**Background**

A rental firm hires outdoor machines to parks, farms and event grounds. It wants one tracked robot that carries crates, mows rough grass and wears a friendly animal character, because visitors walk around it. Units come back muddy and knocked about, and go out again the next day.

**Goals**

- Carry 100 kg on a flat deck no higher than 520 mm, with a 400 x 300 mm crate lashed down.
- Climb a 20 degree grass slope with that load, without tipping. Drive at 0.8 m/s or more, and turn on the spot.
- Cut a strip at least 350 mm wide, at any height from 65 to 110 mm.
- Carry loads on level grass for 3 hours on one charge.
- Common track and cutter damage is mended in the yard within 30 minutes, with hand tools.

**Constraints**

- At most 850 mm wide, for a 900 mm gate, and 1,300 mm long, for the firm's trailers.
- At most 110 kg empty.
- At least 100 mm of ground clearance with the cutter raised.
- Mean ground pressure under 20 kPa with full load, to spare lawns.
- 48 V supply, to suit the firm's chargers.
- Showers, wet grass and dust, 0 to 35 °C.
- Emergency stops within reach from both sides and the rear. The robot stops for a person in its path.
- The cutter is at rest within 2 seconds of a stop. Guarding must pass the thrown-object and foot-probe tests of IEC 60335-2-107.
- 100 robots a year, at a works cost of 9,000 euros or less each.
- The maker is a small sheet-metal and machining shop. It has no aluminium welder, and the budget covers one hardened mould.

**Design reasoning**

**What the load asks of the machine**

I plan on 87 kg empty. A first sum of the pieces comes nearer 97 kg, so I size everything for 197 kg loaded, or 1,933 N. I take rolling drag on grass as a tenth of the weight.

- Slope: 1,933 x (sin 20° + 0.1 x cos 20°) = 843 N, or 421 N a track.
- Rough ground: one roller on each side may carry everything, 967 N each.
- Turning on the spot, at a friction of 0.6: 1,933 x 0.6 x 0.724 / 4 = 210 Nm. Over 0.66 m between tracks that is 318 N, and 415 N a track with drag.

**Where the cutter goes**

A cutter ahead of the tracks is easy to reach. Its guard, though, is 560 mm long. From 1,300 mm that leaves 740 mm for the tracks, and their raised ends take 442 mm, so only about 300 mm would stand on the ground. That is too short for 100 kg on a slope.

The cutter therefore hangs under the body, between the tracks. The tracks keep 724 mm on the ground, and the load's centre lies 196 mm ahead of the last road roller. The price is a 410 mm strip between tracks that stand 660 mm apart, so mowing lanes must overlap.

**A track that is mended shoe by shoe**

A rubber belt of this length, 66 x 38.1 = 2,515 mm, needs a large mould, and one cut scraps the whole loop. I use standard C2060 chain with 66 shoes a side. Each shoe is glass-filled nylon and comes off with two M4 screws. At 13,200 shoes a year, this is the piece that earns the one hardened mould. Its walls have 1.5° of draft and it parts at its flat back.

One turned 42CrMo4 roller serves all twelve places. Its two 6202 bearings share 967 N. A sprung idler keeps about 400 N in the chain: the spring gives 98 N/mm and is fitted 7 mm short, so 690 N. It yields another 7 mm to a stone. An M12 nut, reached through a window in the outer plate, takes up 16 mm of wear.

**Pull from a small sprocket**

Each track has a 48 V, 500 W motor with a 7:1 reducer, and a 10:20 chain drive. The sprocket gets 1.59 x 14 x 0.92 = 20.5 Nm. Its pitch radius is 43.9 mm, so each track pulls 467 N, and twice that at peak. A sprocket of twice the size would give only 233 N, and climb the slope only at peak torque. Speed is 3,000 / 14 = 214 rpm x 267 mm, or 0.95 m/s.

The chain drive also lets the motors sit inside the body, ahead of the axle. Their 10 mm shafts are the weak point. At peak, 20.5 Nm on a 15.4 mm pinion radius gives 1,330 N of chain pull, 24 mm from the reducer's nose. That bends the shaft at 325 MPa. It is hardened 42CrMo4, with the spline kept under the pinion's teeth, outside the most bent part. The track axle runs in two 6203 bearings.

**A frame without welds**

The body is folded 5052 sheet, joined with screws and clinch nuts. In steel, the two side plates alone would add about 13 kg and use up the mass limit. Four 16 mm square bars run from track to track through the side plates. With half the weight on a last road roller, 146 mm behind the rear bars, those two share 967 x 809 / 663 = 1,180 N at 104.5 mm, from the track's middle to the side plate: 62 Nm each on 683 mm³, or 90 MPa. Four folded channels space the track units from the body.

The deck is a vacuum-formed ASA skin on seven 16 mm rails. This thin stack keeps it at 460 mm. A crate always covers at least two rails. With 100 kg on two rails, over the crate's 300 mm side, each bends at 245 N x 177 mm / 683 mm³ = 64 MPa.

**Cutting grass near people**

An 800 W motor turns four swinging blades at 3,000 rpm, with 2.5 Nm rated. Tip speed is 64 m/s. A rigid bar would pass a stone's blow to the shaft; these blades fold back under their disc. Each pulls about 700 N on its pivot.

The disc is aluminium with four large windows, to keep the inertia down. I estimate 0.017 kg m² for the rotor, so the 3 Nm spring brake needs 0.017 x 314 / 3 = 1.8 s.

Motor, blades and guards form one deck, held by four clamp bolts in slots that give 70 mm of travel. The steel end guards are slotted too. Their slots reach down to blade height, so a 4.76 mm polycarbonate pane shuts them from inside and overlaps the field by 3 mm above and below. Its 8 mm holes on M6 studs let it grow with warmth.

**The character, and what the price allows**

Dome, head, nose and deck are vacuum formed, since their tools are cheap. Paws, eyes, mouth and cheeks are printed in PA12, which needs no tool at 100 sets a year. Nothing on the character moves. The dome also covers the aerials, which see out through plastic.

**Bought parts and wiring**

Motors, drivers, battery, radars, safety relay, bearings and chains are bought. The 48 V, 25 Ah pack feeds an 80 A fuse, an isolator and a contactor. Three stop buttons and two radars act on the relay. It cuts the cutter's power and drops its brake at once, gives the drivers 1.1 s to slow the tracks, then removes their torque, opens the contactor and drops their brakes. A filtered fan, rated at 180 m³/h, blows air through the body. All of the deck's leads end in one keyed socket, mated through a rear hatch. The cutter's leads must follow its 70 mm of travel.

**Assembly and yard work**

1. Join floor, side plates and channels, and push the bars through.
2. Fit the gearmotors and the chain hoods. Build each track unit flat on its inner plate, wind on the chain and add the shoes.
3. Hang the units on their studs, screw them up and close the drive chains.
4. Fit electronics and battery.
5. Raise the finished cutter deck from below and clamp it.
6. Close nose and rear panel, screw on the chain troughs, then lower the wired top as one piece.

A blade comes off with one screw and nut. The brake levers are reached through the hatch, and each side plate ends in a tow eye.

**Check against the brief**

- Payload and crate: met by sum, with at most 90 MPa in bars and rails against a yield of about 170 MPa for 6063-T6. The lashing eyes leave 405 mm lengthwise for the crate. Deck height: met, 460 of 520 mm.
- Slope: met for pull, 467 N against 421 N, and still 449 N at the 110 kg limit; more drag draws on the 934 N at peak. Grip on wet grass, and tipping at an estimated 33° backward: to be tested.
- Speed: met, 0.95 m/s against 0.8 m/s. Turning on the spot: to be tested, as grip varies.
- Cut: met, 410 mm wide against 350 mm, and from 55 to 125 mm high, or 42 to 112 mm with sunken lugs, against 65 to 110 mm.
- Endurance: driving takes 193 N x 0.95 m/s / 0.75 = 245 W, and the electronics 50 W. At 960 usable Wh that is about 3.2 h against 3 h, to be tested; a shortfall needs a bigger pack. At full cutter power it is under an hour.
- Repair in 30 minutes: to be tested.
- Width: met, 757 of 850 mm, over the idler bolts. Length: met, 1,166 of 1,300 mm, or 1,182 mm with the idler run right out on a worn chain.
- Mass: 87 to 97 kg by estimate, to be weighed.
- Clearance: met under the body, 115 mm on firm ground and 102 mm once the lugs have sunk in, against 100 mm.
- Ground pressure: met, 1,933 N / (2 x 724 x 85 mm) = 15.7 kPa against 20 kPa, once the 13 mm lugs have sunk in.
- 48 V: met for pack, motors and drivers. The firm must still be asked for its chargers' voltage and plug.
- Weather: to be tested. The body sheds rain and drains, but is not watertight: the control board needs a coating, which the model does not have yet. The heat inside at 35 °C has to be worked out.
- Stops: met, one behind each paw and one at the rear. Stopping for a person: to be tested. The brakes hold 3 Nm x 14 / 43.9 mm = 957 N a track, enough to slide the shoes, so dropping them at full speed in reverse can tip the robot with a tall load. The drivers therefore slow the tracks first, at 1 m/s². That takes 0.95 s and 0.95² / 2 = 0.45 m, of the radars' 1.5 m field. In reverse down a 20 degree slope it acts like a tilt of 25°, against the estimated 33°; with the tallest load it is to be tested. The relay cuts the tracks' power and drops their brakes 1.1 s after the stop, slowed or not, while the cutter's brake drops at once. If a driver fails to slow its track, or the supply is lost, the hard stop and its risk of tipping remain. That is open: before release the tracks need weaker brakes that cannot tip the robot, yet hold 1,933 x sin 20° / 2 = 331 N a track on the slope.
- Cutter stop: 1.8 s by estimate against 2 s, to be tested. The delays of relay and brake come on top and must be added up; if they exceed 0.2 s, the cutter needs a stronger brake.
- Guarding: missed for the foot probe; thrown objects are to be tested. The 115 mm gap under the raised guard is the main risk, as the blades turn only (560 - 410) / 2 = 75 mm behind it. Before release, both end guards must move out until the foot probe cannot reach the blades at any height of cut, and the outrigger bars and channels, only about 20 mm beyond them, must make room. The guards' distance has to be worked out, and makes the cutter deck longer and heavier. The model does not have this yet.
- Works cost: not costed. Parts and labour must be priced against the 9,000 euros. The single mould, formed covers, printed character and stock drives serve it.

Open drive chains would be easy to clean, but they can catch fingers and grass. Each therefore runs under a fixed hood and in a trough, both folded from 1.9 mm 5052 sheet. The trough has to come off for cleaning: a long key reaches its two screws through the rear windows of the track plates, and it then drops 100 mm and slides out behind. These covers add about 0.8 kg.

design.py (build123d, millimetres) builds the pieces and their assembly, and ends with product, the parts list, where each made piece names the folder of its shop programs. Its other words: bodies: what moves as one, the first standing still; joins: how the copies of a body hold; joints: a tree, each at 0 in the pose drawn; stops: copies that meet at the end of a range; couples: gears, screws, belts and cables; rolls: how it runs on the floor; springs: their two ends; cables: drawn only; order: each copy with the way it comes from, and how far; show: about six seconds of the product at work; along: threaded on before the wire is fixed; carries: the load of its use; yearly: how many are made in a year; spec: the ratings, loads, sizes and flows of such a product; drives: what moves each axis; tools: tool points with their payload. Part 1 of 4:

FILE: design.py
"""Beauleaf: a tracked field robot with a grass cutter under its body and a character on its deck."""

import math
from collections import defaultdict
from functools import cache

from build123d import *


# ---------------------------------------------------------------- stock and holes
T_THIN, T_SHEET, T_PLATE, PLATE_BEND_R = 1.9, 3.04, 4.76, 6  # 14 gauge, 11 gauge, 3/16 inch
CLEAR = {3: 3.4, 4: 4.5, 5: 5.5, 6: 6.6, 8: 8.5, 12: 13}  # clearance hole of each thread
CLINCH_HOLE = {5: 6.4, 6: 8.75}  # seats of self-clinching nuts
STANDOFF_HOLE, INSERT_HOLE, INSERT_DEPTH = 4.2, 6, 10
PANEL_HOLE = 22.3  # IEC 60947-5-1
GROMMET_HOLE, GROMMET_BORE, SLEEVE_HOLE, SLEEVE_BORE = 20, 9, 30, 20  # for the aerials' leads, and round a stop button's contact block
LEAD_IN, SHEET_PLAY = 0.5, 1
KEYS = {5: (16, 3, 2.3), 6: (20, 3.5, 2.8)}  # DIN 6885 width: length, depth in the shaft, in the hub
WASHER, WASHER_T = (6.4, 12), 1.6  # ISO 7089 M6: bore and outside

# ---------------------------------------------------------------- track
TRACK_X, TRACK_W = 330, 85
PITCH, CHAIN_ROLLER, CHAIN_INNER, CHAIN_PLATE, CHAIN_HALF = 38.1, 11.91, 12.6, 2.4, 9  # ANSI C2060
PAD_L, PAD_W, PAD_T = 20, 26, 5  # the top plate of each link
SHOE_L, SHOE_T, LUG_H, LUG_WALL, SHOE_DRAFT = 36.5, 4, 13, 3.2, 1.5
SHOE_SCREW_X = 8.6
ARCH_END, ARCH_BULGE, ARCH_TOP, ARCH_DIP = (40.4, -15.5), (33.5, 2.5), (20, 15.5), (0, 2)
SHOE_RIB, SHOE_RIM_H, LUG_ROOT_R = 2.2, 1.5, 0.8
SHOE_CLEAT_T, SHOE_CLEAT_H = 3.4, 3
PIN_Z = CHAIN_HALF + PAD_T + SHOE_T + LUG_H  # the chain's pins above the ground
GROUND_LINKS, FRONT_LINKS, REAR_LINKS, TOP_LINKS = 19, 8, 7, 28  # the ground run ends well behind the load
SPROCKET_TEETH, SPROCKET_TIP, SPROCKET_W, SPROCKET_HUB, SPROCKET_L = 7, 95, 11, 38, 25
TOOTH_CHAMFER, TOOTH_CHAMFER_H = 1.5, 6  # off each side of the tip, and down the tooth, to ANSI B29.3
IDLER_Y, IDLER_STEP = -440, 60  # the chain turns by IDLER_STEP at each pin on the idler
TREAD_D, TREAD_W, FLANGE_D, ROLLER_W, FLANGE_LEAN = 48, 27.5, 64, 38, 1
ROLLER_BEARING, AXLE_BEARING = (15, 35, 11, 21.4), (17, 40, 12, 24.4)  # 6202-2RS, 6203-2RS: bore, outside, width, inner ring
ROLLER_BORE, COLLAR_D, SPACER_PLAY = 31, 20, 0.1
PILOT_D, PILOT_L, PILOT_PLAY = 12, 4, 0.2  # the ends by which half axles and spacers sit in the track plates
SHAFT_FIT, ROLLER_FIT = 0.012, 0.02  # interference of the rings that turn: on an m5 shaft, and in an N7 roller
SLIDING_FIT, END_FLOAT = 0.02, 0.2  # play of the rings that stand still: on the diameter, and at each end
ROLLER_SEAT, SPIGOT_D = ROLLER_BEARING[1] - ROLLER_FIT, ROLLER_BEARING[0] - SLIDING_FIT
HOUSING_SEAT, JOURNAL_D = AXLE_BEARING[1] + SLIDING_FIT, AXLE_BEARING[0] + SHAFT_FIT
HOUSING_DEPTH, SPIGOT_L = AXLE_BEARING[2] + END_FLOAT, ROLLER_W / 2 + END_FLOAT
ROAD_ROLLERS, CARRIER_Y = 4, 74
FRAME_W, FRAME_EDGE, SPACER_AT = 82, 28, (514, 252)
FRAME_GAP = FRAME_W - 2 * T_PLATE
AXLE_BOLT_L, AXLE_NUT_H = 95, 8
WINDOWS, WINDOW_R = [(-140, 176, 230, 168), (145, 176, 260, 168), (430, 169, 90, 118)], 30  # y, z, length, height; the last ends below the drive chain's trough
ACCESS_HOLE = 14
HOUSING_D, HOUSING_T, HOUSING_BOSS, HOUSING_L, HOUSING_PCD = 91, 5.5, 50, 19, 70
HOUSING_RELIEF, RELIEF_DEPTH, SEAL_D, SEAL_W, CAP_W = 33, 1.5, 28, 5, 4  # for a DIN 3760 lip seal inboard, and a sealing cap outboard
SHAFT_END_D, SHAFT_FLATS, SHAFT_SEAT_D, SHAFT_COLLAR_D, SHAFT_X = 16, 14, 20, 24, (262, 371)

# ---------------------------------------------------------------- sprung idler
TENSION_RANGE, TAKE_UP, RECOIL = (-40, 0), 16, 7  # the idler goes back to fit a chain, TAKE_UP forward as it wears, and RECOIL back against its spring
SLIDER, SLIDER_BORE, SLIDE_PLAY, PLATE_NOSE_R = (24, 18), 11.91, 0.3, 19  # reamed 15/32 inch, and pressed on its pilot
IDLER_WASHER = (8.4, 24, 2)  # ISO 7093: bore, outside, thickness
FORK_W, FORK_H, FORK_REACH, FORK_NOSE = 64, 36, 44, 17
AXLE_COLLAR_D = COLLAR_D + 0.06  # pressed into the fork's reamed eyes
IDLER_COLLAR_X, IDLER_PILOT_X = FRAME_GAP / 2 - SLIDE_PLAY, FRAME_W / 2 + SLIDE_PLAY  # the idler's bolt clamps its axles, and leaves the plates free
TENSION_SCREW_L, TENSION_NUT_H, JAM_NUT_H, TENSION_PITCH = 130, 14.4, 6, 1.75  # ISO 4017, ISO 7040 and ISO 4035, M12
SPRING_WIRE, SPRING_D, SPRING_COILS, SPRING_FREE, SPRING_L = 6, 36, 5, 67, 60  # 98 N a mm, 690 N as fitted, which keeps 400 N in the chain
GUIDE_FLANGE, GUIDE_D, GUIDE_BORE, GUIDE_STEM, GUIDE_PLAY = 4, 23, 12.5, 18, 0.1
BLOCK_T, BLOCK_H, BLOCK_SCREW, BLOCK_TAP = 30, 36, 8, 14
GUIDE_Y, GUIDE_L = IDLER_Y + 109, GUIDE_FLANGE + SPRING_L + BLOCK_T  # the face on which the tension nut bears
BLOCK_Y = GUIDE_Y + GUIDE_L - BLOCK_T / 2
SPANNER_WINDOW, SPANNER_DROP = (56, 60), 12  # in the outer plate, at the tension nut and the front outrigger's upper screws

# ---------------------------------------------------------------- chain drive
DRIVE_PITCH, DRIVE_ROLLER, DRIVE_INNER, DRIVE_PLATE, DRIVE_HALF = 9.525, 5.08, 4.78, 1.25, 4.4  # ANSI 35
DRIVE_X, TOOTH_W = 265, 4.3
PINION_TEETH, PINION_TIP, PINION_HUB, PINION_NECK, PINION_L = 10, 34.6, 22, 19, 16
WHEEL_TEETH, WHEEL_TIP, WHEEL_HUB, WHEEL_L = 20, 65.8, 50, 17
PINION_LINKS, WHEEL_LINKS, SPAN_LINKS, KEY_GAP = 5, 11, 18, 3
MOTOR_Z, MOTOR_BOSS, MOTOR_BOSS_X, MOTOR_SHAFT, MOTOR_SHAFT_X = 291.5, 35, 241, 10, 269
SPLINE_TEETH, SPLINE_L, SHAFT_SPLINE, HUB_SPLINE = 12, 9, (8.35, 9.85, 1.15), (8.5, 10, 1.2)  # DIN 5480 10 x 0.75 x 12: root, tip, width of a tooth
MOTOR_SQUARE, MOTOR_PCD, MOTOR_SLIDE = 80, 70, 4  # the motor slides in slots to set its chain
MOTOR_RPM, MOTOR_NM, GEAR_RATIO, DRIVE_EFFICIENCY = 3000, 1.59, 7, 0.92
COVER_FRONT, COVER_L, COVER_X, COVER_Z = 368, 271, 285, (230, 330)  # of the chain's trough and hood: front end, length, outer edge, and both undersides
COVER_WALL_Y, HOOD_LIP, TROUGH_EDGE = 510, 28, 12  # the trough's inner wall starts behind the rear panel's screws
HOOD_SCREWS, TROUGH_SCREWS = [(395, 344), (470, 344)], [(400, 208), (460, 208)]  # y, z; a key reaches the trough's through the track plates' windows

# ---------------------------------------------------------------- body
SIDE_X = 225.5  # outer face of the side plates
INSIDE_X = SIDE_X - T_PLATE
BODY_FRONT, BODY_REAR = -409.5, 520
BELLY_Z = 187
SKIRT_Z, APRON_Z, UNDER_Z, FLOOR_WALL_Z = 180, 188, 220, 250  # lower edges of side plates and aprons; the floor's underside and upper edge
FLOOR_Z = UNDER_Z + T_SHEET
LEDGE_X, TONGUE_L, TONGUE_Z = 270, 23, (235, 419)
FLOOR_SCREW_Y, FLOOR_SCREW_Z = (-385, -250, 0, 260, 465), 238.5
TOW_AT, TOW_EAR, TOW_HOLE = (548, 212), 48, 24  # y, z of the eye at the back of each side plate
MOTOR_HOLE, VENT, VENT_AT, VENTS, VENT_PITCH = 126, (6, 36), (125, -352), 11, 14  # the cooling air leaves round the cutter motor, and ahead of the battery
NOSE_RIM, NOSE_FRONT, NOSE_CREASE_Z, NOSE_CHIN, NOSE_TOP = -410, -478, 257, -432, 435
NOSE_EDGE_R, NOSE_CREASE_R = 14, 40
NOSE_DRAFT = 3  # the flanks lean in to leave the forming tool
NOSE_WALL, NOSE_SCREWS = 3, [(-421, 272), (-421, 405)]
NOSE_WASHER, NOSE_WASHER_SQUEEZE = (5.3, 10, 2), 0.4  # rubber, which takes up the flank's lean
REAR_RETURN, REAR_SCREWS = 32, [(500, 275), (500, 405)]
LOOM_Z = 366  # the bar that the cables are tied to
ISOLATOR_AT, REAR_BUTTON_AT, SOCKET_AT, REAR_RADAR_AT, ISOLATOR_SCREW = (172, 379), (172, 312), (90, 256), (0, 252), 24  # x, z on the rear panel
FAN_AT, FAN, FAN_DEPTH, FAN_HOLE, FAN_SCREW, FILTER_T = (-140, 300), 120, 38, 116, 105, 10
HATCH_AT, HATCH, HATCH_COVER, HATCH_STUD = (30, 350), (160, 116), (196, 136), 89  # for the deck's plug, the control fuse and the brakes' levers
LID_OVERHANG, LID_LIP, LID_PLAY, LID_SEAL = 12, 16, 3.3, (10, 5)  # the seals are squeezed to LID_PLAY
BAR, BAR_GROOVE = 16, 1.5
BAR_Y, BAR_Z, BAR_TAP, BAR_PLAY = (-353, 310), (199, 272), 16, 0.4  # the front channels lie behind the track plates' edges, on which the shoes ride at a kerb
OUTRIGGER_X = TRACK_X - FRAME_W / 2
OUTRIGGER_L = OUTRIGGER_X - SIDE_X
CHANNEL_Z, CHANNEL_H, CHANNEL_LEG, CHANNEL_SETBACK, CHANNEL_HOLE_Y, CHANNEL_PITCH = 208, 144, 42, 12, 26, 54
CHANNEL_STUD, CHANNEL_STUD_L = 6, 12  # the track unit hangs on these until it is screwed
RIB_Z, RIB_L = 182, 58
RIB_SCREW, RIB_TAP = 14, 9

# ---------------------------------------------------------------- cutter deck and cutter
GUARD_Z = 115
GUARD_Y, GUARD_RETURN, GUARD_LIP = 280, 32, 70  # the lip stiffens the guard, and closes its underside up to the blades' circle
GUARD_SCREW_Y, GUARD_SCREW_Z = 260, (138, 168)
SLOT_COLUMNS, SLOT_PITCH, SLOT_W, SLOT_Z = 27, 12.2, 7.3, 152
LONG_SLOT, SHORT_SLOT, END_SLOT, SLOT_REACH, DOT_Z = 29, 19.5, 15, 28.75, 22
LINER, LINER_R, LINER_HOLE = (410, 64), 5, 8  # a clear pane behind each guard's slots; its holes leave it room to grow
LINER_STUD, LINER_STUD_L, LINER_STUD_AT = 6, 18, (185, 15)  # across, and above and below the slots' middle; their heads lie flush in the guard's face
ROOF_TOP, ROOF_SCREW_Z, ROOF_SCREW_X, ROOF_SCREW_Y = 212, 202, (-180, 0, 180), (-220, -60, 60, 220)
BEAM, BEAM_SCREW, BEAM_WINDOW, BEAM_WINDOW_X = (436, 134), (200, 40), 80, 125
BEAM_Z = BELLY_Z + T_THIN
CUTTER_Z = BEAM_Z + T_SHEET  # the motor's flange
CUTTER_DROP, CLAMP_Y, EAR_W, DECK_ROOM = 70, 170, 44, 2  # the cutter deck slides down the side plates to set the height of cut
CUTTER_PILOT, CUTTER_NOSE_Z, CUTTER_PCD, CUTTER_SHAFT = 74, 170, 100, 14
HUB_TOP_Z, HUB_TOP_D, HUB_CONE_D, HUB_CONE_H, HUB_D, HUB_PCD = 156, 26, 56, 14, 72, 54
DISC_Z, DISC_D = 133, 330  # DISC_Z is its upper face
DISC_BORE, HUB_SPIGOT_L, DISC_WINDOW, DISC_WINDOW_R = 25, 5, 104, 98
HUB_SPIGOT = DISC_BORE - SLIDING_FIT
CUT_D, BLADES, BLADE_W, BLADE_BEVEL, BLADE_PLAY = 410, 4, 30, 25, 0.3
PIVOT_R, PIVOT_HOLE, PIVOT_BORE, PIVOT_PILOT_L, PIVOT_D, PIVOT_L, PIVOT_FLANGE, PIVOT_NUT_H = 148, 9, 6.2, 4.5, 13, 3.5, (20, 2), 9.1

# ---------------------------------------------------------------- deck and character
DECK_W, DECK_Z, DECK_H, DECK_CORNER, DECK_EDGE_R, DECK_DRAFT = 752, 460, 68, 200, 28, 4
DECK_L, DECK_Y, DECK_WALL = 1100, 50, 4
RAILS, RAIL_PITCH, RAIL_L, END_RAIL_L = 7, 147, 680, 610
RAIL_SCREW_X, RAIL_TAP_X, RAIL_HEAD_HOLE, LASHING_RAILS, LASHING_SHANK = 252, 205, 12, (3, 6), 18
RAIL_Y = [DECK_Y + (k - (RAILS - 1) / 2) * RAIL_PITCH for k in range(RAILS)]
LEDGE_Z = DECK_Z - DECK_WALL - BAR - T_THIN
DOME_R, DOME_RISE = 193, 21  # the centres of dome and head lie DOME_RISE above the deck
DOME_DRAFT = 3  # their skirts flare to leave the forming tool
DOME_Y, DOME_WALL, HEAD_AHEAD, HEAD_TRIM = -145, 2.8, 160, 14
HEAD_R = 132
SHELL_WALL, SEAM, RIM_LIFT = 3, 0.8, 0.3
PAW_W, PAW_ARCH, PAW_RISE, PAW_EDGE_R, PAW_TURN, PAW_ROOT, PAW_L = 92, 51, 11, 12, 30, (162, -96), 65
FACE_BAR, EYE_L, MOUTH_L, EYE_TILT = 10, 44, 74, 2
EYE_AT, MOUTH_AT, CHEEK_AT = (62, 35.5), (0, 17.5), (61, 8)  # across, and above the head's centre
CHEEK_R, CHEEK_POINT, CHEEK_SUNK = 11, 19, 5
PEG_D, PEG_L, PEG_PLAY, BAR_PEG, CHEEK_PEG = 4, 3, 0.3, 12, 4
BOSS_D, BOSS_H, PAW_BOSS = 14, 14, (37, 46)
CLEAT_IN, CLEAT_W, CLEAT_TALL = 12, 32, 20  # its screw lies CLEAT_IN inside the shell
DOME_CLEATS, HEAD_CLEATS = (45, 135, 225, 315), (-160, -90, -20)
BRACKET_L, BRACKET_W, BRACKET_H, BRACKET_FOOT = 240, 36, 80, (50, 18)
RADIO_X, RADIO_Z, RADIO_SCREW = (-95, 0, 95), 58, 14
BUTTON_AT, DECK_GROMMET_Y = (200, -25), -65  # a stop button behind each paw, ahead of the load

# ---------------------------------------------------------------- electrics
BATTERY, BATTERY_Y, MAT_T, MAT_SQUEEZE = (340, 180, 145), -205, 10, 3
STRAP_X, STRAP_W, STRAP_FOOT, STRAP_ROOM = 110, 30, 26, 2
STRAP_H = BATTERY[2] + MAT_T - MAT_SQUEEZE
STRAP_SCREW = BATTERY[1] / 2 + STRAP_ROOM + T_THIN + 15
ANGLE_W, ANGLE_H, ANGLE_FOOT, ANGLE_SCREW, ANGLE_HOLE_Z, RADAR_SCREW = 70, 56, 32, (22, 21), 36, 24
RADAR_Y, DECK_SOCKET_Y, BATTERY_STOP_X = -406, 420, BATTERY[0] / 2 + 0.5  # the faces of the angle brackets
DRIVER_X, DRIVER_Y, DRIVER_SCREW = {"left": 175, "right": -175, "cutter": 104}, 8, 58
TRAY_L, TRAY_W, TRAY_Y, TRAY_LIP, MOUNT_H, MOUNT_AT = 404, 140, 158, 16, 25, (190, 50)
TRAY_Z = FLOOR_Z + MOUNT_H + T_THIN  # its upper face
TRAY_UNITS, UNIT_SCREW = {"Safety relay": -18, "Contactor": 34, "Precharge unit": 76, "Busbar": 108, "Fuse": 150}, 50  # x
FLOOR_UNITS = {"Fuse block": (-104, DRIVER_Y, 0), "Converter": (-60, 265, 90), "Control fuse": (-30, 468, 90)}  # x, y, turn
BOARD, BOARD_X, BOARD_SCREWS, STANDOFF_L = (130, 100, 1.6), -110, [(x, y) for x in (-60, 0, 60) for y in (-45, 45)], 10
BOARD_PLUGS = {"supply": (-40, -43), "fan": (-20, -43), "bus": (40, -43), "deck": (57, 0), "relay": (38, 42),
               "left brake": (15, 43), "right brake": (-13, 43), "cutter brake": (-28, 43), "precharge": (-44, 43)}
BOARD_Z = TRAY_Z - T_THIN + STANDOFF_L

X, Y, Z = Vector(1, 0, 0), Vector(0, 1, 0), Vector(0, 0, 1)
BASE, HANGS = (Align.CENTER, Align.CENTER, Align.MIN), (Align.CENTER, Align.CENTER, Align.MAX)
SIDES = {"left": 1, "right": -1}


# ================================================================ the chains' paths
def sin(degrees):
    return math.sin(math.radians(degrees))


def cos(degrees):
    return math.cos(math.radians(degrees))


def tan(degrees):
    return math.tan(math.radians(degrees))


def polar(r, degrees):
    return r * cos(degrees), r * sin(degrees)


def pitch_radius(pitch, teeth):
    return pitch / 2 / sin(180 / teeth)


def track_headings(slope):
    """Each link's heading in the y-z plane: back along the top, round the sprocket, forward along the ground, up round the idler."""
    step = 360 / SPROCKET_TEETH
    rise = FRONT_LINKS * sin(slope) + sin(IDLER_STEP) + sin(2 * IDLER_STEP)
    rear = math.degrees(math.asin((rise - sin(step) - sin(2 * step)) / REAR_LINKS))
    return [0] * TOP_LINKS + [-step, -2 * step] + [rear - 180] * REAR_LINKS + [180] * GROUND_LINKS + [180 - slope] * FRONT_LINKS + [2 * IDLER_STEP, IDLER_STEP]


def closing_slope(low=40.0, high=52.0):
    """The front slope at which the loop closes."""
    while high - low > 1e-9:
        slope = (low + high) / 2
        low, high = (slope, high) if sum(map(cos, track_headings(slope))) < 0 else (low, slope)
    return slope


FRONT_SLOPE = closing_slope()
HEADINGS = track_headings(FRONT_SLOPE)
REAR_SLOPE = HEADINGS[TOP_LINKS + 2] + 180
TOP_PIN_Z = PIN_Z + PITCH * sum(sin(h) for h in HEADINGS[-FRONT_LINKS - 2:])
PINS = [Vector(0, IDLER_Y - PITCH / 2, TOP_PIN_Z)]
for heading in HEADINGS:
    PINS.append(PINS[-1] + Vector(0, *polar(PITCH, heading)))
LINKS = [Plane((a + b) / 2, x_dir=X, z_dir=X.cross(b - a)) for a, b in zip(PINS, PINS[1:])]  # z points out of the loop
ROLL_R = TREAD_D / 2 + CHAIN_HALF
IDLER_Z, ROAD_Z = TOP_PIN_Z - ROLL_R, PIN_Z + ROLL_R
SPROCKET_R = pitch_radius(PITCH, SPROCKET_TEETH)
AXLE_Y, AXLE_Z = PINS[TOP_LINKS].Y - PITCH / 2, TOP_PIN_Z - SPROCKET_R * cos(180 / SPROCKET_TEETH)
ROAD_REAR = PINS[TOP_LINKS + 2 + REAR_LINKS].Y - ROLL_R * tan(REAR_SLOPE / 2)
ROAD_FRONT = PINS[-FRONT_LINKS - 3].Y + ROLL_R * tan(FRONT_SLOPE / 2)
ROAD_Y = [ROAD_FRONT + k * (ROAD_REAR - ROAD_FRONT) / (ROAD_ROLLERS - 1) for k in range(ROAD_ROLLERS)]
ROLLERS = {"idler": (IDLER_Y, IDLER_Z), "carrier roller": (CARRIER_Y, IDLER_Z), **{f"road roller {k + 1}": (y, ROAD_Z) for k, y in enumerate(ROAD_Y)}}

WHEEL_R, PINION_R = pitch_radius(DRIVE_PITCH, WHEEL_TEETH), pitch_radius(DRIVE_PITCH, PINION_TEETH)
WHEEL_WRAP, PINION_WRAP = 180 * WHEEL_LINKS / WHEEL_TEETH, 180 * PINION_LINKS / PINION_TEETH  # to each side of the centre line
DRIVE_CENTRES = math.sqrt((SPAN_LINKS * DRIVE_PITCH) ** 2 - (WHEEL_R * sin(WHEEL_WRAP) - PINION_R * sin(PINION_WRAP)) ** 2) - WHEEL_R * cos(WHEEL_WRAP) - PINION_R * cos(PINION_WRAP)
DRIVE_TILT = -math.degrees(math.asin((MOTOR_Z - AXLE_Z) / DRIVE_CENTRES))
MOTOR_Y = AXLE_Y - DRIVE_CENTRES * cos(DRIVE_TILT)
KEY_ANGLE = 90 - 180 / SPROCKET_TEETH + 360 / SPROCKET_TEETH * KEY_GAP  # the axle's key points to this gap of the track sprocket

BEARING_X = FRAME_W / 2 + HOUSING_T - HOUSING_L  # inner faces of the axle's bearings, from the track's middle
SHAFT_STEPS = [x - SHAFT_X[0] for x in (DRIVE_X - TOOTH_W / 2 + WHEEL_L, TRACK_X - BEARING_X, TRACK_X - SPROCKET_W / 2, TRACK_X - SPROCKET_W / 2 + SPROCKET_L - LEAD_IN, SHAFT_X[1])]
SHAFT_KEY = SHAFT_STEPS[2] + SPROCKET_L / 2  # the middle of the keyway
SPACER_L = BEARING_X + SPROCKET_W / 2 - SPROCKET_L

BAR_HOLES = [(y, z) for y in BAR_Y for z in BAR_Z]
CHANNEL_HOLES_Y = [y + CHANNEL_SETBACK + CHANNEL_HOLE_Y for y in BAR_Y]
CHANNEL_BODY_HOLES = [(y, CHANNEL_Z + k * CHANNEL_PITCH) for y in CHANNEL_HOLES_Y for k in (0, 1)]
CHANNEL_TRACK_HOLES = [(y, CHANNEL_Z + k * CHANNEL_PITCH) for y in CHANNEL_HOLES_Y for k in (-1, 1)]
CHANNEL_STUDS = [(y, CHANNEL_Z - CHANNEL_PITCH / 2) for y in CHANNEL_HOLES_Y]
FIXED_AXLES = [at for name, at in ROLLERS.items() if name != "idler"] + [SPACER_AT]
BLOCK_HOLES = [(BLOCK_Y + k * BLOCK_SCREW, IDLER_Z) for k in (-1, 1)]
LOOM_AT = (BAR_Y[1], LOOM_Z)
HOUSING_HOLES = [polar(HOUSING_PCD / 2, 45 + 90 * k) for k in range(4)]
MOTOR_HOLES = [polar(MOTOR_PCD / 2, 45 + 90 * k) for k in range(4)]
CUTTER_HOLES = [polar(CUTTER_PCD / 2, 45 + 90 * k) for k in range(4)]
HUB_HOLES = [polar(HUB_PCD / 2, 45 + 90 * k) for k in range(4)]
PIVOT_HOLES = [polar(PIVOT_R, 360 * k / BLADES) for k in range(BLADES)]
FLOOR_HOLES, CLAMP_HOLES = ([(y, FLOOR_SCREW_Z) for y in places] for places in (FLOOR_SCREW_Y, (-CLAMP_Y, CLAMP_Y)))
GUARD_HOLES = [(s * GUARD_SCREW_Y, z) for s in (-1, 1) for z in GUARD_SCREW_Z]
LINER_HOLES = [(s * LINER_STUD_AT[0], t * LINER_STUD_AT[1]) for s in (1, -1) for t in (1, -1)]
LINER_STUDS = [(x, SLOT_Z + z) for x, z in LINER_HOLES]
ROOF_HOLES = [(y, ROOF_SCREW_Z) for y in ROOF_SCREW_Y]
BEAM_HOLES = [(s * BEAM_SCREW[0], t * BEAM_SCREW[1]) for s in (1, -1) for t in (1, -1)]
RAIL_HOLES = [(s * RAIL_SCREW_X, y) for s in (1, -1) for y in RAIL_Y]
LID_HOLES, LASHING_HOLES = ([(s * RAIL_TAP_X, y) for s in (1, -1) for k, y in enumerate(RAIL_Y) if (k in LASHING_RAILS) == eyes] for eyes in (False, True))
BUTTONS = [(s * BUTTON_AT[0], BUTTON_AT[1]) for s in (1, -1)]
FAN_HOLES = [(s * FAN_SCREW / 2, t * FAN_SCREW / 2) for s in (1, -1) for t in (1, -1)]
HATCH_STUDS = [(HATCH_AT[0] + s * HATCH_STUD, HATCH_AT[1]) for s in (1, -1)]
STRAP_HOLES = [(s * STRAP_X, BATTERY_Y + t * STRAP_SCREW) for s in (1, -1) for t in (1, -1)]
DRIVER_HOLES = [(x, DRIVER_Y + t * DRIVER_SCREW) for x in DRIVER_X.values() for t in (1, -1)]
MOUNT_HOLES = [(s * MOUNT_AT[0], TRAY_Y + t * MOUNT_AT[1]) for s in (1, -1) for t in (1, -1)]
BOARD_HOLES = [(BOARD_X + x, TRAY_Y + y) for x, y in BOARD_SCREWS]
UNIT_AT = {**{piece: Pos(x, TRAY_Y, TRAY_Z) for piece, x in TRAY_UNITS.items()}, **{piece: Pos(x, y, FLOOR_Z) * Rot(0, 0, turn) for piece, (x, y, turn) in FLOOR_UNITS.items()}}
TRAY_UNIT_HOLES, FLOOR_UNIT_HOLES = ([tuple((UNIT_AT[piece] * Pos(0, t * UNIT_SCREW)).position)[:2] for piece in units for t in (1, -1)] for units in (TRAY_UNITS, FLOOR_UNITS))
RADAR_ANGLE, SOCKET_ANGLE = Pos(0, RADAR_Y, FLOOR_Z), Pos(0, DECK_SOCKET_Y, LEDGE_Z) * Rot(180, 0, 0)
BATTERY_ANGLES = [Pos(s * BATTERY_STOP_X, BATTERY_Y, FLOOR_Z) * Rot(0, 0, -90 * s) for s in (1, -1)]
FLOOR_ANGLE_HOLES, LID_ANGLE_HOLES = ([tuple((at * Pos(s * ANGLE_SCREW[0], ANGLE_SCREW[1])).position)[:2] for at in angles for s in (1, -1)] for angles in ([RADAR_ANGLE, *BATTERY_ANGLES], [SOCKET_ANGLE]))
FLOOR_NUTS = STRAP_HOLES + DRIVER_HOLES + FLOOR_UNIT_HOLES + FLOOR_ANGLE_HOLES
PAW_PLANE = Plane((*PAW_ROOT, 0), x_dir=(cos(PAW_TURN), sin(PAW_TURN), 0), z_dir=(sin(PAW_TURN), -cos(PAW_TURN), 0))  # z runs along the paw, y up
PAW_BOSSES = [tuple(PAW_PLANE.from_local_coords((s * PAW_BOSS[0], 0, PAW_BOSS[1])))[:2] for s in (1, -1)]
CLEAT_SCREWS = [polar(DOME_R - CLEAT_IN, a) for a in DOME_CLEATS] + [(x, y - HEAD_AHEAD) for x, y in (polar(HEAD_R - CLEAT_IN, a) for a in HEAD_CLEATS)]
BRACKET_FEET = [(s * BRACKET_FOOT[0], BRACKET_FOOT[1]) for s in (1, -1)]
DECK_SCREWS = [(x, DOME_Y + y) for x, y in CLEAT_SCREWS + [(s * x, y) for s in (1, -1) for x, y in PAW_BOSSES] + BRACKET_FEET]


# ================================================================ sketches that several pieces share
def folded(points, t, radius=None):
    """The section of a sheet that lies left of the line through points. Its bends have that inner radius, or one of one thickness."""
    radius = radius or t
    line = [Vector(*p) for p in points]
    lefts = [Z.cross(b - a).normalized() for a, b in zip(line, line[1:])]
    other = [line[0] + lefts[0] * t, *(p + (a + b) * t / (1 + a.dot(b)) for p, a, b in zip(line[1:], lefts, lefts[1:])), line[-1] + lefts[-1] * t]
    with BuildSketch() as section:
        Polygon(*line, *other[::-1], align=None)
        for p, q, a, b in zip(line[1:], other[1:], lefts, lefts[1:]):
            outside, inside = (p, q) if a.cross(b).Z > 0 else (q, p)
            fillet(section.vertices().sort_by_distance(inside)[0], radius)
            fillet(section.vertices().sort_by_distance(outside)[0], radius + t)
    return section.sketch.face()


def corner_relief(t):
    """How far a flange stops short of the outside of the next one."""
    return 2 * t + SHEET_PLAY


def hexagon(flats):
    with BuildSketch() as outline:
        RegularPolygon(flats / 2, 6, major_radius=False)
    return outline.sketch


def half_section(points):
    """A turned piece's outline, as radius and height."""
    with BuildSketch(Plane.XZ) as section:
        Polygon(*points, align=None)
    return section.sketch


def tooth_gap(teeth, pitch, roller):
    """A sprocket's gap on the x axis: its root, where the seat meets the flank, and a point on the flank beyond the tip."""
    r, seat, flank = pitch_radius(pitch, teeth), roller / 2 + 0.1, 180 / teeth + 12
    x, y = r - seat * sin(flank), seat * cos(flank)
    return (r - seat, 0), (x, y), (x + roller * cos(flank), y + roller * sin(flank))


def toothed(teeth, pitch, roller, tip):
    root, (x, y), far = tooth_gap(teeth, pitch, roller)
    with BuildSketch() as gap:
        with BuildLine():
            ThreePointArc((x, -y), root, (x, y))
            Polyline((x, y), far, (far[0], -far[1]), (x, -y))
        make_face()
    with BuildSketch() as wheel:
        Circle(tip / 2)
        with PolarLocations(0, teeth):
            add(gap.sketch, mode=Mode.SUBTRACT)
    return wheel.sketch


def keyed_bore(d, key):
    """A hub's bore with its DIN 6885 keyway toward +x."""
    with BuildSketch() as bore:
        Circle(d / 2)
        Rectangle(d / 2 + KEYS[key][2], key, align=(Align.MIN, Align.CENTER))
    return bore.sketch


def key_seat(d, key, z):
    """The floor of a DIN 6885 keyway on the +x side of a shaft along z."""
    return Plane((d / 2 - KEYS[key][1], 0, z), x_dir=Z, z_dir=X)


def key_outline(key):
    with BuildSketch() as outline:
        SlotOverall(KEYS[key][0], key)
    return outline.sketch


def bar_section():
    """The square extrusion of the outriggers, their ribs, the cross bar and the deck rails, grooved in front and behind."""
    with BuildSketch() as section:
        RectangleRounded(BAR, BAR, 1)
        with Locations((BAR / 2, 0), (-BAR / 2, 0)):
            Circle(BAR_GROOVE, mode=Mode.SUBTRACT)
    return section.sketch


# ================================================================ track
def arch_line(width):
    """The double arch of a shoe's lug, as a wall of that width."""
    def flip(p):
        return -p[0], p[1]

    with BuildLine() as middle:
        ThreePointArc(ARCH_END, ARCH_BULGE, ARCH_TOP)
        Polyline(ARCH_TOP, ARCH_DIP, flip(ARCH_TOP))
        ThreePointArc(flip(ARCH_TOP), flip(ARCH_BULGE), flip(ARCH_END))
        fillet([v for v in middle.vertices() if v.Y > ARCH_END[1] + 1], 4)
    return Face(middle.wire().offset_2d(width / 2))


@cache
def make_track_shoe():
    """The back lies on z = 0; the mould parts there."""
    with BuildPart() as tread:
        Box(2 * TRACK_W, 2 * SHOE_L, SHOE_T, align=BASE)
        extrude(Plane.XY.offset(SHOE_T) * arch_line(LUG_WALL), LUG_H, dir=Z, taper=SHOE_DRAFT)
        fillet(tread.faces().filter_by(Plane.XY).sort_by(Axis.Z)[1].inner_wires()[0].edges(), LUG_ROOT_R)
        with BuildSketch():
            RectangleRounded(TRACK_W - SHOE_RIB / 4, SHOE_L - SHOE_RIB / 4, 2)
        extrude(amount=SHOE_T + LUG_H, mode=Mode.INTERSECT)
    with BuildPart() as shoe:
        with BuildSketch():
            RectangleRounded(TRACK_W, SHOE_L, 2)
        extrude(amount=SHOE_T + SHOE_RIM_H, taper=SHOE_DRAFT)
        with BuildSketch(Plane.XY.offset(SHOE_T + SHOE_RIM_H)):
            RectangleRounded(TRACK_W - 2 * SHOE_RIB, SHOE_L - 2 * SHOE_RIB, 1)
        extrude(amount=-SHOE_RIM_H, taper=SHOE_DRAFT, mode=Mode.SUBTRACT)
        add(tread.part)
        with BuildSketch(Plane.XY.offset(SHOE_T)):
            with Locations((0, (ARCH_DIP[1] + ARCH_END[1]) / 2)):
                SlotCenterToCenter(ARCH_DIP[1] - ARCH_END[1] + 1, SHOE_RIB + 0.2, rotation=90)
        extrude(amount=LUG_H - 0.5, taper=SHOE_DRAFT)
        with BuildSketch():  # cleats that straddle the link's top plate
            with GridLocations(1, PAD_L + 0.3 + SHOE_CLEAT_T, 1, 2):
                Rectangle(PAD_W, SHOE_CLEAT_T)
        extrude(amount=-SHOE_CLEAT_H, taper=SHOE_DRAFT)
        with GridLocations(2 * SHOE_SCREW_X, 1, 2, 1):
            Hole(CLEAR[4] / 2)
    return shoe.part


def chain_link(outer, pitch, roller, inner, plate, half, top_plate):
    """A link along y: an inner one with its rollers, or an outer one with its pins."""
    x = inner / 2 + outer * (plate + 0.15)
    with BuildPart() as link:
        with BuildSketch(Plane.YZ.offset(x), Plane.YZ.offset(-x - plate)):
            SlotCenterToCenter(pitch, 2 * half)
        extrude(amount=plate)
        with BuildSketch(Plane.YZ):
            with GridLocations(pitch, 1, 2, 1):
                Circle(roller / 4 if outer else roller / 2)
        extrude(amount=x + 1.7 * plate * outer, both=True)
        if top_plate:
            with BuildSketch(Plane.XY.offset(half)):
                Rectangle(PAD_W, PAD_L)
                with GridLocations(2 * SHOE_SCREW_X, 1, 2, 1):
                    Circle(2, mode=Mode.SUBTRACT)
            extrude(amount=PAD_T)
    return link.part


def closed_chain(planes, *sizes):
    links = [chain_link(outer, *sizes) for outer in (0, 1)]
    with BuildPart() as chain:
        add([plane * links[k % 2] for k, plane in enumerate(planes)])
    return chain.part


@cache
def make_track_chain():
    return closed_chain(LINKS, PITCH, CHAIN_ROLLER, CHAIN_INNER, CHAIN_PLATE, CHAIN_HALF, True)


@cache
def make_drive_chain():
    """The chain wheel stands at the origin, the pinion on -y."""
    wheel = [Vector(0, *polar(WHEEL_R, WHEEL_WRAP - 360 * k / WHEEL_TEETH)) for k in range(WHEEL_LINKS + 1)]
    pinion = [Vector(0, *polar(PINION_R, 180 + PINION_WRAP - 360 * k / PINION_TEETH)) - Y * DRIVE_CENTRES for k in range(PINION_LINKS + 1)]
    lower, upper = ([a + (b - a) * k / SPAN_LINKS for k in range(1, SPAN_LINKS)] for a, b in ((wheel[-1], pinion[0]), (pinion[-1], wheel[0])))
    pins = wheel + lower + pinion + upper + wheel[:1]
    planes = [Plane((a + b) / 2, x_dir=X, z_dir=X.cross(b - a)) for a, b in zip(pins, pins[1:])]
    return closed_chain(planes, DRIVE_PITCH, DRIVE_ROLLER, DRIVE_INNER, DRIVE_PLATE, DRIVE_HALF, False)


def roller_outline():
    """From the middle to one end: tread, flange, and the seat of a 6202 bearing."""
    seat, end, c = ROLLER_SEAT / 2, ROLLER_W / 2, LEAD_IN
    return [(TREAD_D / 2, TREAD_W / 2), (FLANGE_D / 2, TREAD_W / 2 + FLANGE_LEAN), (FLANGE_D / 2, end - 1), (FLANGE_D / 2 - 1, end),
            (seat + c, end), (seat, end - c), (seat, end - ROLLER_BEARING[2]), (ROLLER_BORE / 2, end - ROLLER_BEARING[2])]


@cache
def make_roller():
    with BuildPart() as roller:
        revolve(half_section(roller_outline() + [(r, -z) for r, z in roller_outline()[::-1]]), Axis.Z)
    return roller.part


def axle_end(collar_d, shoulder, end):
    """From a collar to the end of its pilot, and into the bolt's hole."""
    collar, pilot, bore, c = collar_d / 2, PILOT_D / 2, CLEAR[8] / 2, LEAD_IN
    return [(collar, shoulder - c), (collar - c, shoulder), (pilot, shoulder), (pilot, end - c), (pilot - c, end), (bore + c, end), (bore, end - c)]


def half_axle(shoulder, end):
    """Two meet in the middle of a roller, so that the bolt's force does not go through the 6202 bearings."""
    seat, bore, c = SPIGOT_D / 2, CLEAR[8] / 2, LEAD_IN
    with BuildPart() as axle:
        revolve(half_section([(bore, c), (bore + c, 0), (seat - c, 0), (seat, c), (seat, SPIGOT_L), (AXLE_COLLAR_D / 2, SPIGOT_L), *axle_end(AXLE_COLLAR_D, shoulder, end)]), Axis.Z)
    return axle.part


@cache
def make_half_axle():
    return half_axle(FRAME_GAP / 2, FRAME_GAP / 2 + PILOT_L)


@cache
def make_idler_axle():
    return half_axle(IDLER_COLLAR_X, IDLER_PILOT_X)


@cache
def make_frame_spacer():
    end = axle_end(COLLAR_D, FRAME_GAP / 2, FRAME_GAP / 2 + PILOT_L)
    with BuildPart() as spacer:
        revolve(half_section(end + [(r, -z) for r, z in end[::-1]]), Axis.Z)
    return spacer.part


@cache
def make_sprocket_spacer():
    with BuildPart() as spacer:
        Cylinder(SHAFT_COLLAR_D / 2, SPACER_L, align=BASE)
        chamfer(spacer.edges().filter_by(GeomType.CIRCLE), LEAD_IN)
        Hole((AXLE_BEARING[0] + SPACER_PLAY) / 2)
    return spacer.part


def track_plate(outer):
    """Lies flat: its x and y are the robot's y and z. A key reaches the inner plate's screws through the outer one."""
    slot = IDLER_Y - TAKE_UP - SLIDER[0] / 2, IDLER_Y - TENSION_RANGE[0] + SLIDER[0] / 2
    corners = [((IDLER_Y, IDLER_Z), FRAME_EDGE), ((IDLER_Y - TAKE_UP - 2, IDLER_Z), PLATE_NOSE_R), ((ROAD_FRONT, ROAD_Z), FRAME_EDGE), ((ROAD_REAR, ROAD_Z), FRAME_EDGE), ((AXLE_Y, AXLE_Z), HOUSING_D / 2)]
    spans = []
    for (a, ra), (b, rb) in zip(corners, corners[1:] + corners[:1]):
        a, b = Vector(*a), Vector(*b)
        out = (b - a).normalized().rotate(Axis.Z, -math.degrees(math.acos((ra - rb) / (b - a).length)))
        spans.append((a + out * ra, b + out * rb))
    with BuildPart() as plate:
        with BuildSketch():
            with BuildLine():
                for (start, end), (following, _) in zip(spans, spans[1:] + spans[:1]):
                    Line(start, end)
                    TangentArc(end, following, tangent=end - start)
            make_face()
            for y, z, length, height in WINDOWS:
                with Locations((y, z)):
                    RectangleRounded(length, height, WINDOW_R, mode=Mode.SUBTRACT)
            with Locations((sum(slot) / 2, IDLER_Z)):
                RectangleRounded(slot[1] - slot[0], SLIDER[1] + SLIDE_PLAY, 2.5, mode=Mode.SUBTRACT)
            if outer:
                with Locations((GUIDE_Y - 2, IDLER_Z - SPANNER_DROP)):
                    RectangleRounded(*SPANNER_WINDOW, 5, mode=Mode.SUBTRACT)
        extrude(amount=T_PLATE)
        with Locations(*FIXED_AXLES):
            Hole((PILOT_D + PILOT_PLAY) / 2)
        with Locations(*BLOCK_HOLES, *([] if outer else CHANNEL_STUDS)):
            Hole(CLEAR[6] / 2)
        with Locations(*BAR_HOLES, *CHANNEL_TRACK_HOLES):
            Hole((ACCESS_HOLE if outer else CLEAR[6]) / 2)
        with Locations((AXLE_Y, AXLE_Z)):
            Hole(HOUSING_BOSS / 2 + 0.15)
            with Locations(*HOUSING_HOLES):
                Hole(CLEAR[5] / 2)
    return plate.part


@cache
def make_inner_track_plate():
    return track_plate(outer=False)


@cache
def make_outer_track_plate():
    return track_plate(outer=True)


@cache
def make_bearing_housing():
    """Holds a 6203 bearing, and its seal or cap; the flange's outer face is z = 0."""
    seat, seal, floor, c = HOUSING_SEAT / 2, SEAL_D / 2, HOUSING_L - HOUSING_DEPTH, LEAD_IN
    with BuildPart() as housing:
        revolve(half_section([(seal, c), (seal + c, 0), (HOUSING_D / 2 - c, 0), (HOUSING_D / 2, c), (HOUSING_D / 2, HOUSING_T), (HOUSING_BOSS / 2, HOUSING_T), (HOUSING_BOSS / 2, HOUSING_L - c),
                              (HOUSING_BOSS / 2 - c, HOUSING_L), (seat + c, HOUSING_L), (seat, HOUSING_L - c), (seat, floor), (HOUSING_RELIEF / 2, floor), (HOUSING_RELIEF / 2, floor - RELIEF_DEPTH),
                              (seal, floor - RELIEF_DEPTH)]), Axis.Z)
        with Locations(*HOUSING_HOLES):
            Hole(5 / 2)
    return housing.part


def shaft_outline():
    """From the chain wheel's end: its seat, a 6203 seat, the collar, the sprocket's seat, a 6203 seat."""
    end, bearing, collar, seat, c = SHAFT_END_D / 2, JOURNAL_D / 2, SHAFT_COLLAR_D / 2, SHAFT_SEAT_D / 2, LEAD_IN
    a, b, d, e, length = SHAFT_STEPS
    return [(end - 3 * c, 0), (end, 3 * c), (end, a), (bearing, a + 2 * c), (bearing, b), (collar, b), (collar, d), (seat, d), (seat, e - c), (seat - c, e), (bearing, e), (bearing, length - c), (bearing - c, length)]


@cache
def make_drive_shaft():
    with BuildPart() as shaft:
        revolve(half_section([(0, 0), *shaft_outline(), (0, SHAFT_STEPS[-1])]), Axis.Z)
        with BuildSketch():  # a hexagon drives the chain wheel
            Circle(SHAFT_END_D)
            add(hexagon(SHAFT_FLATS - 2 * SLIDING_FIT), mode=Mode.SUBTRACT)
        extrude(amount=SHAFT_STEPS[0], mode=Mode.SUBTRACT)
        extrude(key_seat(SHAFT_SEAT_D, 6, SHAFT_KEY) * key_outline(6), 6, mode=Mode.SUBTRACT)
    return shaft.part


@cache
def make_track_sprocket():
    """For ANSI C2060 chain."""
    tip, foot = SPROCKET_TIP / 2, SPROCKET_TIP / 2 - TOOTH_CHAMFER_H
    with BuildPart() as sprocket:
        revolve(half_section([(0, 0), (foot, 0), (tip, TOOTH_CHAMFER), (tip, SPROCKET_W - TOOTH_CHAMFER), (foot, SPROCKET_W), (0, SPROCKET_W)]), Axis.Z)
        extrude(toothed(SPROCKET_TEETH, PITCH, CHAIN_ROLLER, SPROCKET_TIP + 2), SPROCKET_W, mode=Mode.INTERSECT)
        Cylinder(SPROCKET_HUB / 2, SPROCKET_L, align=BASE)
        Hole(SHAFT_SEAT_D / 2)
        chamfer([*sprocket.edges().filter_by(GeomType.CIRCLE).group_by(Axis.Z)[-1], sprocket.faces().sort_by(Axis.Z)[0].inner_wires()[0].edge()], LEAD_IN)
        extrude(keyed_bore(SHAFT_SEAT_D - 1, 6).moved(Pos(0.5, 0)), SPROCKET_L, mode=Mode.SUBTRACT)
    return sprocket.part


@cache
def make_idler_slider(bore=SLIDER_BORE):
    """Runs in a track plate's slot, on the pilot of an idler axle."""
    with BuildPart() as slider:
        with BuildSketch():
            RectangleRounded(*SLIDER, 3)
            Circle(bore / 2, mode=Mode.SUBTRACT)
        extrude(amount=T_PLATE)
    return slider.part


@cache
def make_tension_fork(eye=COLLAR_D):
    """The idler's axis is x; the back of the fork lies on +y."""
    w, back = FORK_W / 2, FORK_REACH + T_SHEET
    with BuildPart() as fork:
        extrude(folded([(w, -FORK_NOSE), (w, back), (-w, back), (-w, -FORK_NOSE)], T_SHEET), FORK_H / 2, both=True)
        fillet(fork.edges().filter_by(Axis.X).group_by(Axis.Y)[0], FORK_H / 3)
        with Locations(Plane.YZ):
            Hole(eye / 2)
        with Locations(Plane.XZ):
            Hole(CLEAR[12] / 2)
    return fork.part


def guide_outline():
    """From the stem's end: the stem, the shoulder that meets the block at full recoil, the spring's guide and its seat."""
    stem, guide, shoulder, c = (GUIDE_STEM - GUIDE_PLAY) / 2, GUIDE_D / 2, GUIDE_FLANGE + SPRING_L - RECOIL, LEAD_IN
    return [(stem - c, GUIDE_L), (stem, GUIDE_L - c), (stem, shoulder), (guide - c, shoulder), (guide, shoulder - c), (guide, GUIDE_FLANGE), (SPRING_D / 2, GUIDE_FLANGE), (SPRING_D / 2, 0)]


@cache
def make_spring_guide():
    """The tension screw passes through it, and the tension nut bears on z = 0."""
    with BuildPart() as guide:
        revolve(half_section([(0, GUIDE_L), *guide_outline(), (0, 0)]), Axis.Z)
        Hole(GUIDE_BORE / 2)
    return guide.part


@cache
def make_recoil_spring():
    with BuildPart() as spring:
        Cylinder(SPRING_D / 2, SPRING_L, align=BASE)
        Hole(SPRING_D / 2 - SPRING_WIRE)
    return spring.part


@cache
def make_tension_block():
    """The spring guide's stem runs in it along y, and the spring bears on its front."""
    with BuildPart() as block:
        Box(FRAME_GAP, BLOCK_T, BLOCK_H)
        with Locations(Plane.XZ.offset(BLOCK_T / 2)):
            CounterSinkHole(GUIDE_STEM / 2, GUIDE_STEM / 2 + LEAD_IN, counter_sink_angle=90)
        with Locations(Plane.YZ.offset(FRAME_GAP / 2), Plane.YZ.offset(-FRAME_GAP / 2)):
            with GridLocations(2 * BLOCK_SCREW, 1, 2, 1):
                Hole(6 / 2, BLOCK_TAP)
    return block.part

# ================================================================ body
@cache
def make_left_side_plate():
    with BuildPart() as plate:
        extrude(Plane.XZ.offset(-BODY_FRONT) * folded([(LEDGE_X, LEDGE_Z), (INSIDE_X, LEDGE_Z), (INSIDE_X, SKIRT_Z)], T_PLATE, PLATE_BEND_R), BODY_REAR - BODY_FRONT, dir=Y)
        with BuildSketch(Plane.YZ.offset(INSIDE_X)):
            with Locations((BODY_FRONT, sum(TONGUE_Z) / 2)):
                RectangleRounded(2 * TONGUE_L, TONGUE_Z[1] - TONGUE_Z[0], 6)
            with Locations((BODY_REAR, TOW_AT[1])):
                SlotCenterToCenter(2 * (TOW_AT[0] - BODY_REAR), TOW_EAR)
        extrude(amount=T_PLATE)
        with BuildSketch(Plane.YZ.offset(INSIDE_X)):
            with Locations((0, SKIRT_Z)):  # the cutter deck rises into this notch
                RectangleRounded(2 * (GUARD_Y + 2 * DECK_ROOM), 2 * (ROOF_TOP + DECK_ROOM - SKIRT_Z), 5)
            with Locations(*BAR_HOLES):
                RectangleRounded(BAR + BAR_PLAY, BAR + BAR_PLAY, 1)
            with Locations((MOTOR_Y, MOTOR_Z)):
                SlotCenterToCenter(MOTOR_SLIDE, MOTOR_BOSS + 0.4)
                with Locations(*MOTOR_HOLES):
                    SlotCenterToCenter(MOTOR_SLIDE, CLEAR[6])
        extrude(amount=T_PLATE, mode=Mode.SUBTRACT)
        with Locations(Plane.YZ.offset(SIDE_X)):
            for places, d in (([*FLOOR_HOLES, *CLAMP_HOLES, LOOM_AT, *CHANNEL_BODY_HOLES], CLEAR[6]), (NOSE_SCREWS + HOOD_SCREWS + TROUGH_SCREWS, CLINCH_HOLE[5]), (REAR_SCREWS, CLEAR[5]), ([TOW_AT], TOW_HOLE)):
                with Locations(*places):
                    Hole(d / 2)
        with Locations(*[(RAIL_SCREW_X, y, LEDGE_Z) for y in RAIL_Y]):
            Hole(CLINCH_HOLE[6] / 2, T_PLATE)
    return plate.part


@cache
def make_right_side_plate():
    with BuildPart() as plate:
        add(make_left_side_plate())
        mirror(about=Plane.YZ, mode=Mode.REPLACE)
    return plate.part


@cache
def make_floor():
    relief = corner_relief(T_SHEET)
    with BuildPart() as floor:
        extrude(Plane.XZ.offset(-BODY_FRONT - relief) * folded([(-INSIDE_X, FLOOR_WALL_Z), (-INSIDE_X, UNDER_Z), (INSIDE_X, UNDER_Z), (INSIDE_X, FLOOR_WALL_Z)], T_SHEET),
                BODY_REAR - T_THIN - SHEET_PLAY - BODY_FRONT - relief, dir=Y)
        extrude(Plane.YZ * folded([(0, FLOOR_Z), (BODY_FRONT, FLOOR_Z), (BODY_FRONT, APRON_Z)], T_SHEET), INSIDE_X - relief, both=True)  # an apron behind the nose's chin
        with Locations(Plane.YZ):
            with Locations(*FLOOR_HOLES, *CLAMP_HOLES):
                Hole(CLINCH_HOLE[6] / 2)
        with BuildSketch(Plane.XY.offset(UNDER_Z)):
            for places, d in (([(0, 0)], MOTOR_HOLE), (MOUNT_HOLES, CLEAR[5]), (FLOOR_NUTS, CLINCH_HOLE[5])):
                with Locations(*places):
                    Circle(d / 2)
            with Locations(VENT_AT, (-VENT_AT[0], VENT_AT[1])):
                with GridLocations(VENT_PITCH, 1, VENTS, 1):
                    SlotOverall(VENT[1], VENT[0], rotation=90)
        extrude(amount=T_SHEET, mode=Mode.SUBTRACT)
    return floor.part


def guard_slots():
    """Middle and length of each opening: columns of a long slot between two dots take turns with columns of three short slots."""
    kinds = [(0, LONG_SLOT), (DOT_Z, SLOT_W), (-DOT_Z, SLOT_W)], [(0, SHORT_SLOT), (SLOT_REACH - END_SLOT / 2, END_SLOT), (END_SLOT / 2 - SLOT_REACH, END_SLOT)]
    return [((k - (SLOT_COLUMNS - 1) / 2) * SLOT_PITCH, SLOT_Z + z, length) for k in range(SLOT_COLUMNS) for z, length in kinds[k % 2]]


@cache
def make_slotted_guard():
    """The front one; its face is y = 0. Its returns are screwed to the cheeks, and its top to the roof."""
    relief = corner_relief(T_THIN)
    with BuildPart() as guard:
        extrude(Plane.XY.offset(GUARD_Z + relief) * folded([(-SIDE_X, GUARD_RETURN), (-SIDE_X, 0), (SIDE_X, 0), (SIDE_X, GUARD_RETURN)], T_THIN), BELLY_Z - SHEET_PLAY - GUARD_Z - relief, dir=Z)
        extrude(Plane.YZ * folded([(0, ROOF_TOP), (0, GUARD_Z), (GUARD_LIP, GUARD_Z)], T_THIN), SIDE_X - relief, both=True)
        with BuildSketch(Plane.XZ):
            for length in (LONG_SLOT, SHORT_SLOT, END_SLOT):
                with Locations(*[(x, z) for x, z, size in guard_slots() if size == length]):
                    SlotOverall(length, SLOT_W, rotation=90)
            with Locations(*[(x, z) for x, z, size in guard_slots() if size == SLOT_W]):
                Circle(SLOT_W / 2)
            with Locations(*[(x, ROOF_SCREW_Z) for x in ROOF_SCREW_X]):
                Circle(CLEAR[5] / 2)
            with Locations(*LINER_STUDS):
                Circle(LINER_STUD / 2)
        extrude(amount=-T_THIN, mode=Mode.SUBTRACT)
        with Locations(Plane.YZ):
            with Locations(*[(GUARD_Y - GUARD_SCREW_Y, z) for z in GUARD_SCREW_Z]):
                Hole(CLINCH_HOLE[6] / 2)
    return guard.part


@cache
def make_guard_liner():
    """Lies against the inside of a guard and shuts all its slots: daylight passes, and what the blades throw does not."""
    with BuildPart() as liner:
        with BuildSketch():
            RectangleRounded(*LINER, LINER_R)
        extrude(amount=T_PLATE)
        with Locations(*LINER_HOLES):
            Hole(LINER_HOLE / 2)
    return liner.part


@cache
def make_guard_cheek():
    """Lies flat: its x and y are the robot's y and z. Its slotted ears are clamped to the side plate."""
    with BuildPart() as cheek:
        with BuildSketch():
            with Locations((0, (GUARD_Z + ROOF_TOP) / 2)):
                RectangleRounded(2 * (GUARD_Y + DECK_ROOM), ROOF_TOP - GUARD_Z, 3)
            with Locations(*[(y, ROOF_TOP) for y, _ in CLAMP_HOLES]):
                RectangleRounded(EAR_W, 2 * (FLOOR_SCREW_Z + CUTTER_DROP + EAR_W / 2 - ROOF_TOP), EAR_W / 4)
            split(bisect_by=Plane.XZ.offset(-GUARD_Z), keep=Keep.BOTTOM)
            with Locations(*[(y, z + CUTTER_DROP / 2) for y, z in CLAMP_HOLES]):
                SlotOverall(CUTTER_DROP + 6, CLEAR[6], rotation=90, mode=Mode.SUBTRACT)
            for places, d in ((GUARD_HOLES, CLEAR[6]), (ROOF_HOLES, CLEAR[5])):
                with Locations(*places):
                    Circle(d / 2, mode=Mode.SUBTRACT)
        extrude(amount=T_SHEET)
    return cheek.part


@cache
def make_cutter_roof():
    w, length, relief = SIDE_X, GUARD_Y - T_THIN, corner_relief(T_THIN)
    with BuildPart() as roof:
        for plane, half, reach in ((Plane.XZ, w, length), (Plane.YZ, length, w)):
            extrude(plane * folded([(-half, ROOF_TOP), (-half, BELLY_Z), (half, BELLY_Z), (half, ROOF_TOP)], T_THIN), reach - relief, both=True)
        for plane, places, d in ((Plane.YZ, ROOF_HOLES, CLINCH_HOLE[5]), (Plane.XZ, [(x, ROOF_SCREW_Z) for x in ROOF_SCREW_X], CLINCH_HOLE[5]),
                                 (Plane.XY, CUTTER_HOLES + BEAM_HOLES, CLEAR[6]), (Plane.XY, [(0, 0)], CUTTER_PILOT + SHEET_PLAY)):
            with Locations(plane):
                with Locations(*places):
                    Hole(d / 2, 2 * GUARD_Y)
    return roof.part


@cache
def make_motor_beam():
    """Lies across the roof and carries the cutter motor, which it holds too stiffly to ring at 3000 rpm."""
    w = BEAM[1] / 2
    with BuildPart() as beam:
        extrude(Plane.YZ * folded([(-w, ROOF_TOP), (-w, BEAM_Z), (w, BEAM_Z), (w, ROOF_TOP)], T_SHEET), BEAM[0] / 2, both=True)
        with Locations(Plane.XY.offset(CUTTER_Z)):
            for places, d in (([(0, 0)], CUTTER_PILOT + 0.3), (CUTTER_HOLES, CLEAR[6]), (BEAM_HOLES, CLINCH_HOLE[6]), ([(s * BEAM_WINDOW_X, 0) for s in (1, -1)], BEAM_WINDOW)):
                with Locations(*places):
                    Hole(d / 2)
    return beam.part


@cache
def make_outrigger_channel():
    """The web's face is y = 0."""
    w = OUTRIGGER_L / 2
    with BuildPart() as channel:
        extrude(folded([(-w, CHANNEL_LEG), (-w, 0), (w, 0), (w, CHANNEL_LEG)], T_SHEET), CHANNEL_H / 2, both=True)
        fillet(channel.edges().filter_by(Axis.X).group_by(Axis.Y)[-1], 5)
        with Locations(Plane.YZ):
            with Locations(*[(CHANNEL_HOLE_Y, k * CHANNEL_PITCH) for k in (-1, 0, 1)]):
                Hole(CLINCH_HOLE[6] / 2)
            with Locations((CHANNEL_HOLE_Y, -CHANNEL_PITCH / 2)):
                Hole(CHANNEL_STUD / 2)
        with Locations(Plane.XZ):
            with Locations(*[(s * RIB_SCREW, RIB_Z - CHANNEL_Z) for s in (1, -1)]):
                Hole(CLEAR[5] / 2)
    return channel.part


@cache
def make_channel_rib():
    """Lies under the lower outrigger bar, screwed from behind the channel's web."""
    with BuildPart() as rib:
        extrude(Plane.YZ * bar_section(), RIB_L / 2, both=True)
        with Locations(Plane.XZ.offset(-BAR / 2)):
            with GridLocations(2 * RIB_SCREW, 1, 2, 1):
                Hole(5 / 2, RIB_TAP)
    return rib.part


def end_tapped_bar(half):
    with BuildPart() as bar:
        extrude(Plane.YZ * bar_section(), half, both=True)
        with Locations(Plane.YZ.offset(half), Plane.YZ.offset(-half)):
            Hole(6 / 2, BAR_TAP)
    return bar.part


@cache
def make_outrigger_bar():
    """Runs from track to track, through square holes in both side plates."""
    return end_tapped_bar(OUTRIGGER_X)


@cache
def make_cross_bar():
    return end_tapped_bar(INSIDE_X)


def deck_rail(length):
    """Screwed down to both ledges; its tapped holes take the lid's screws, or lashing eyes."""
    with BuildPart() as rail:
        extrude(Plane.YZ * bar_section(), length / 2, both=True)
        for x, d in ((RAIL_SCREW_X, CLEAR[6]), (RAIL_TAP_X, 6)):
            with GridLocations(2 * x, 1, 2, 1):
                Hole(d / 2)
    return rail.part


@cache
def make_deck_rail():
    return deck_rail(RAIL_L)


@cache
def make_end_rail():
    return deck_rail(END_RAIL_L)


def nose_x(y):
    """The outside of the nose's flank; its inside just clears the tip of the side plate's tongue."""
    return SIDE_X + NOSE_WALL + 0.1 + (y - BODY_FRONT + TONGUE_L) * tan(NOSE_DRAFT)
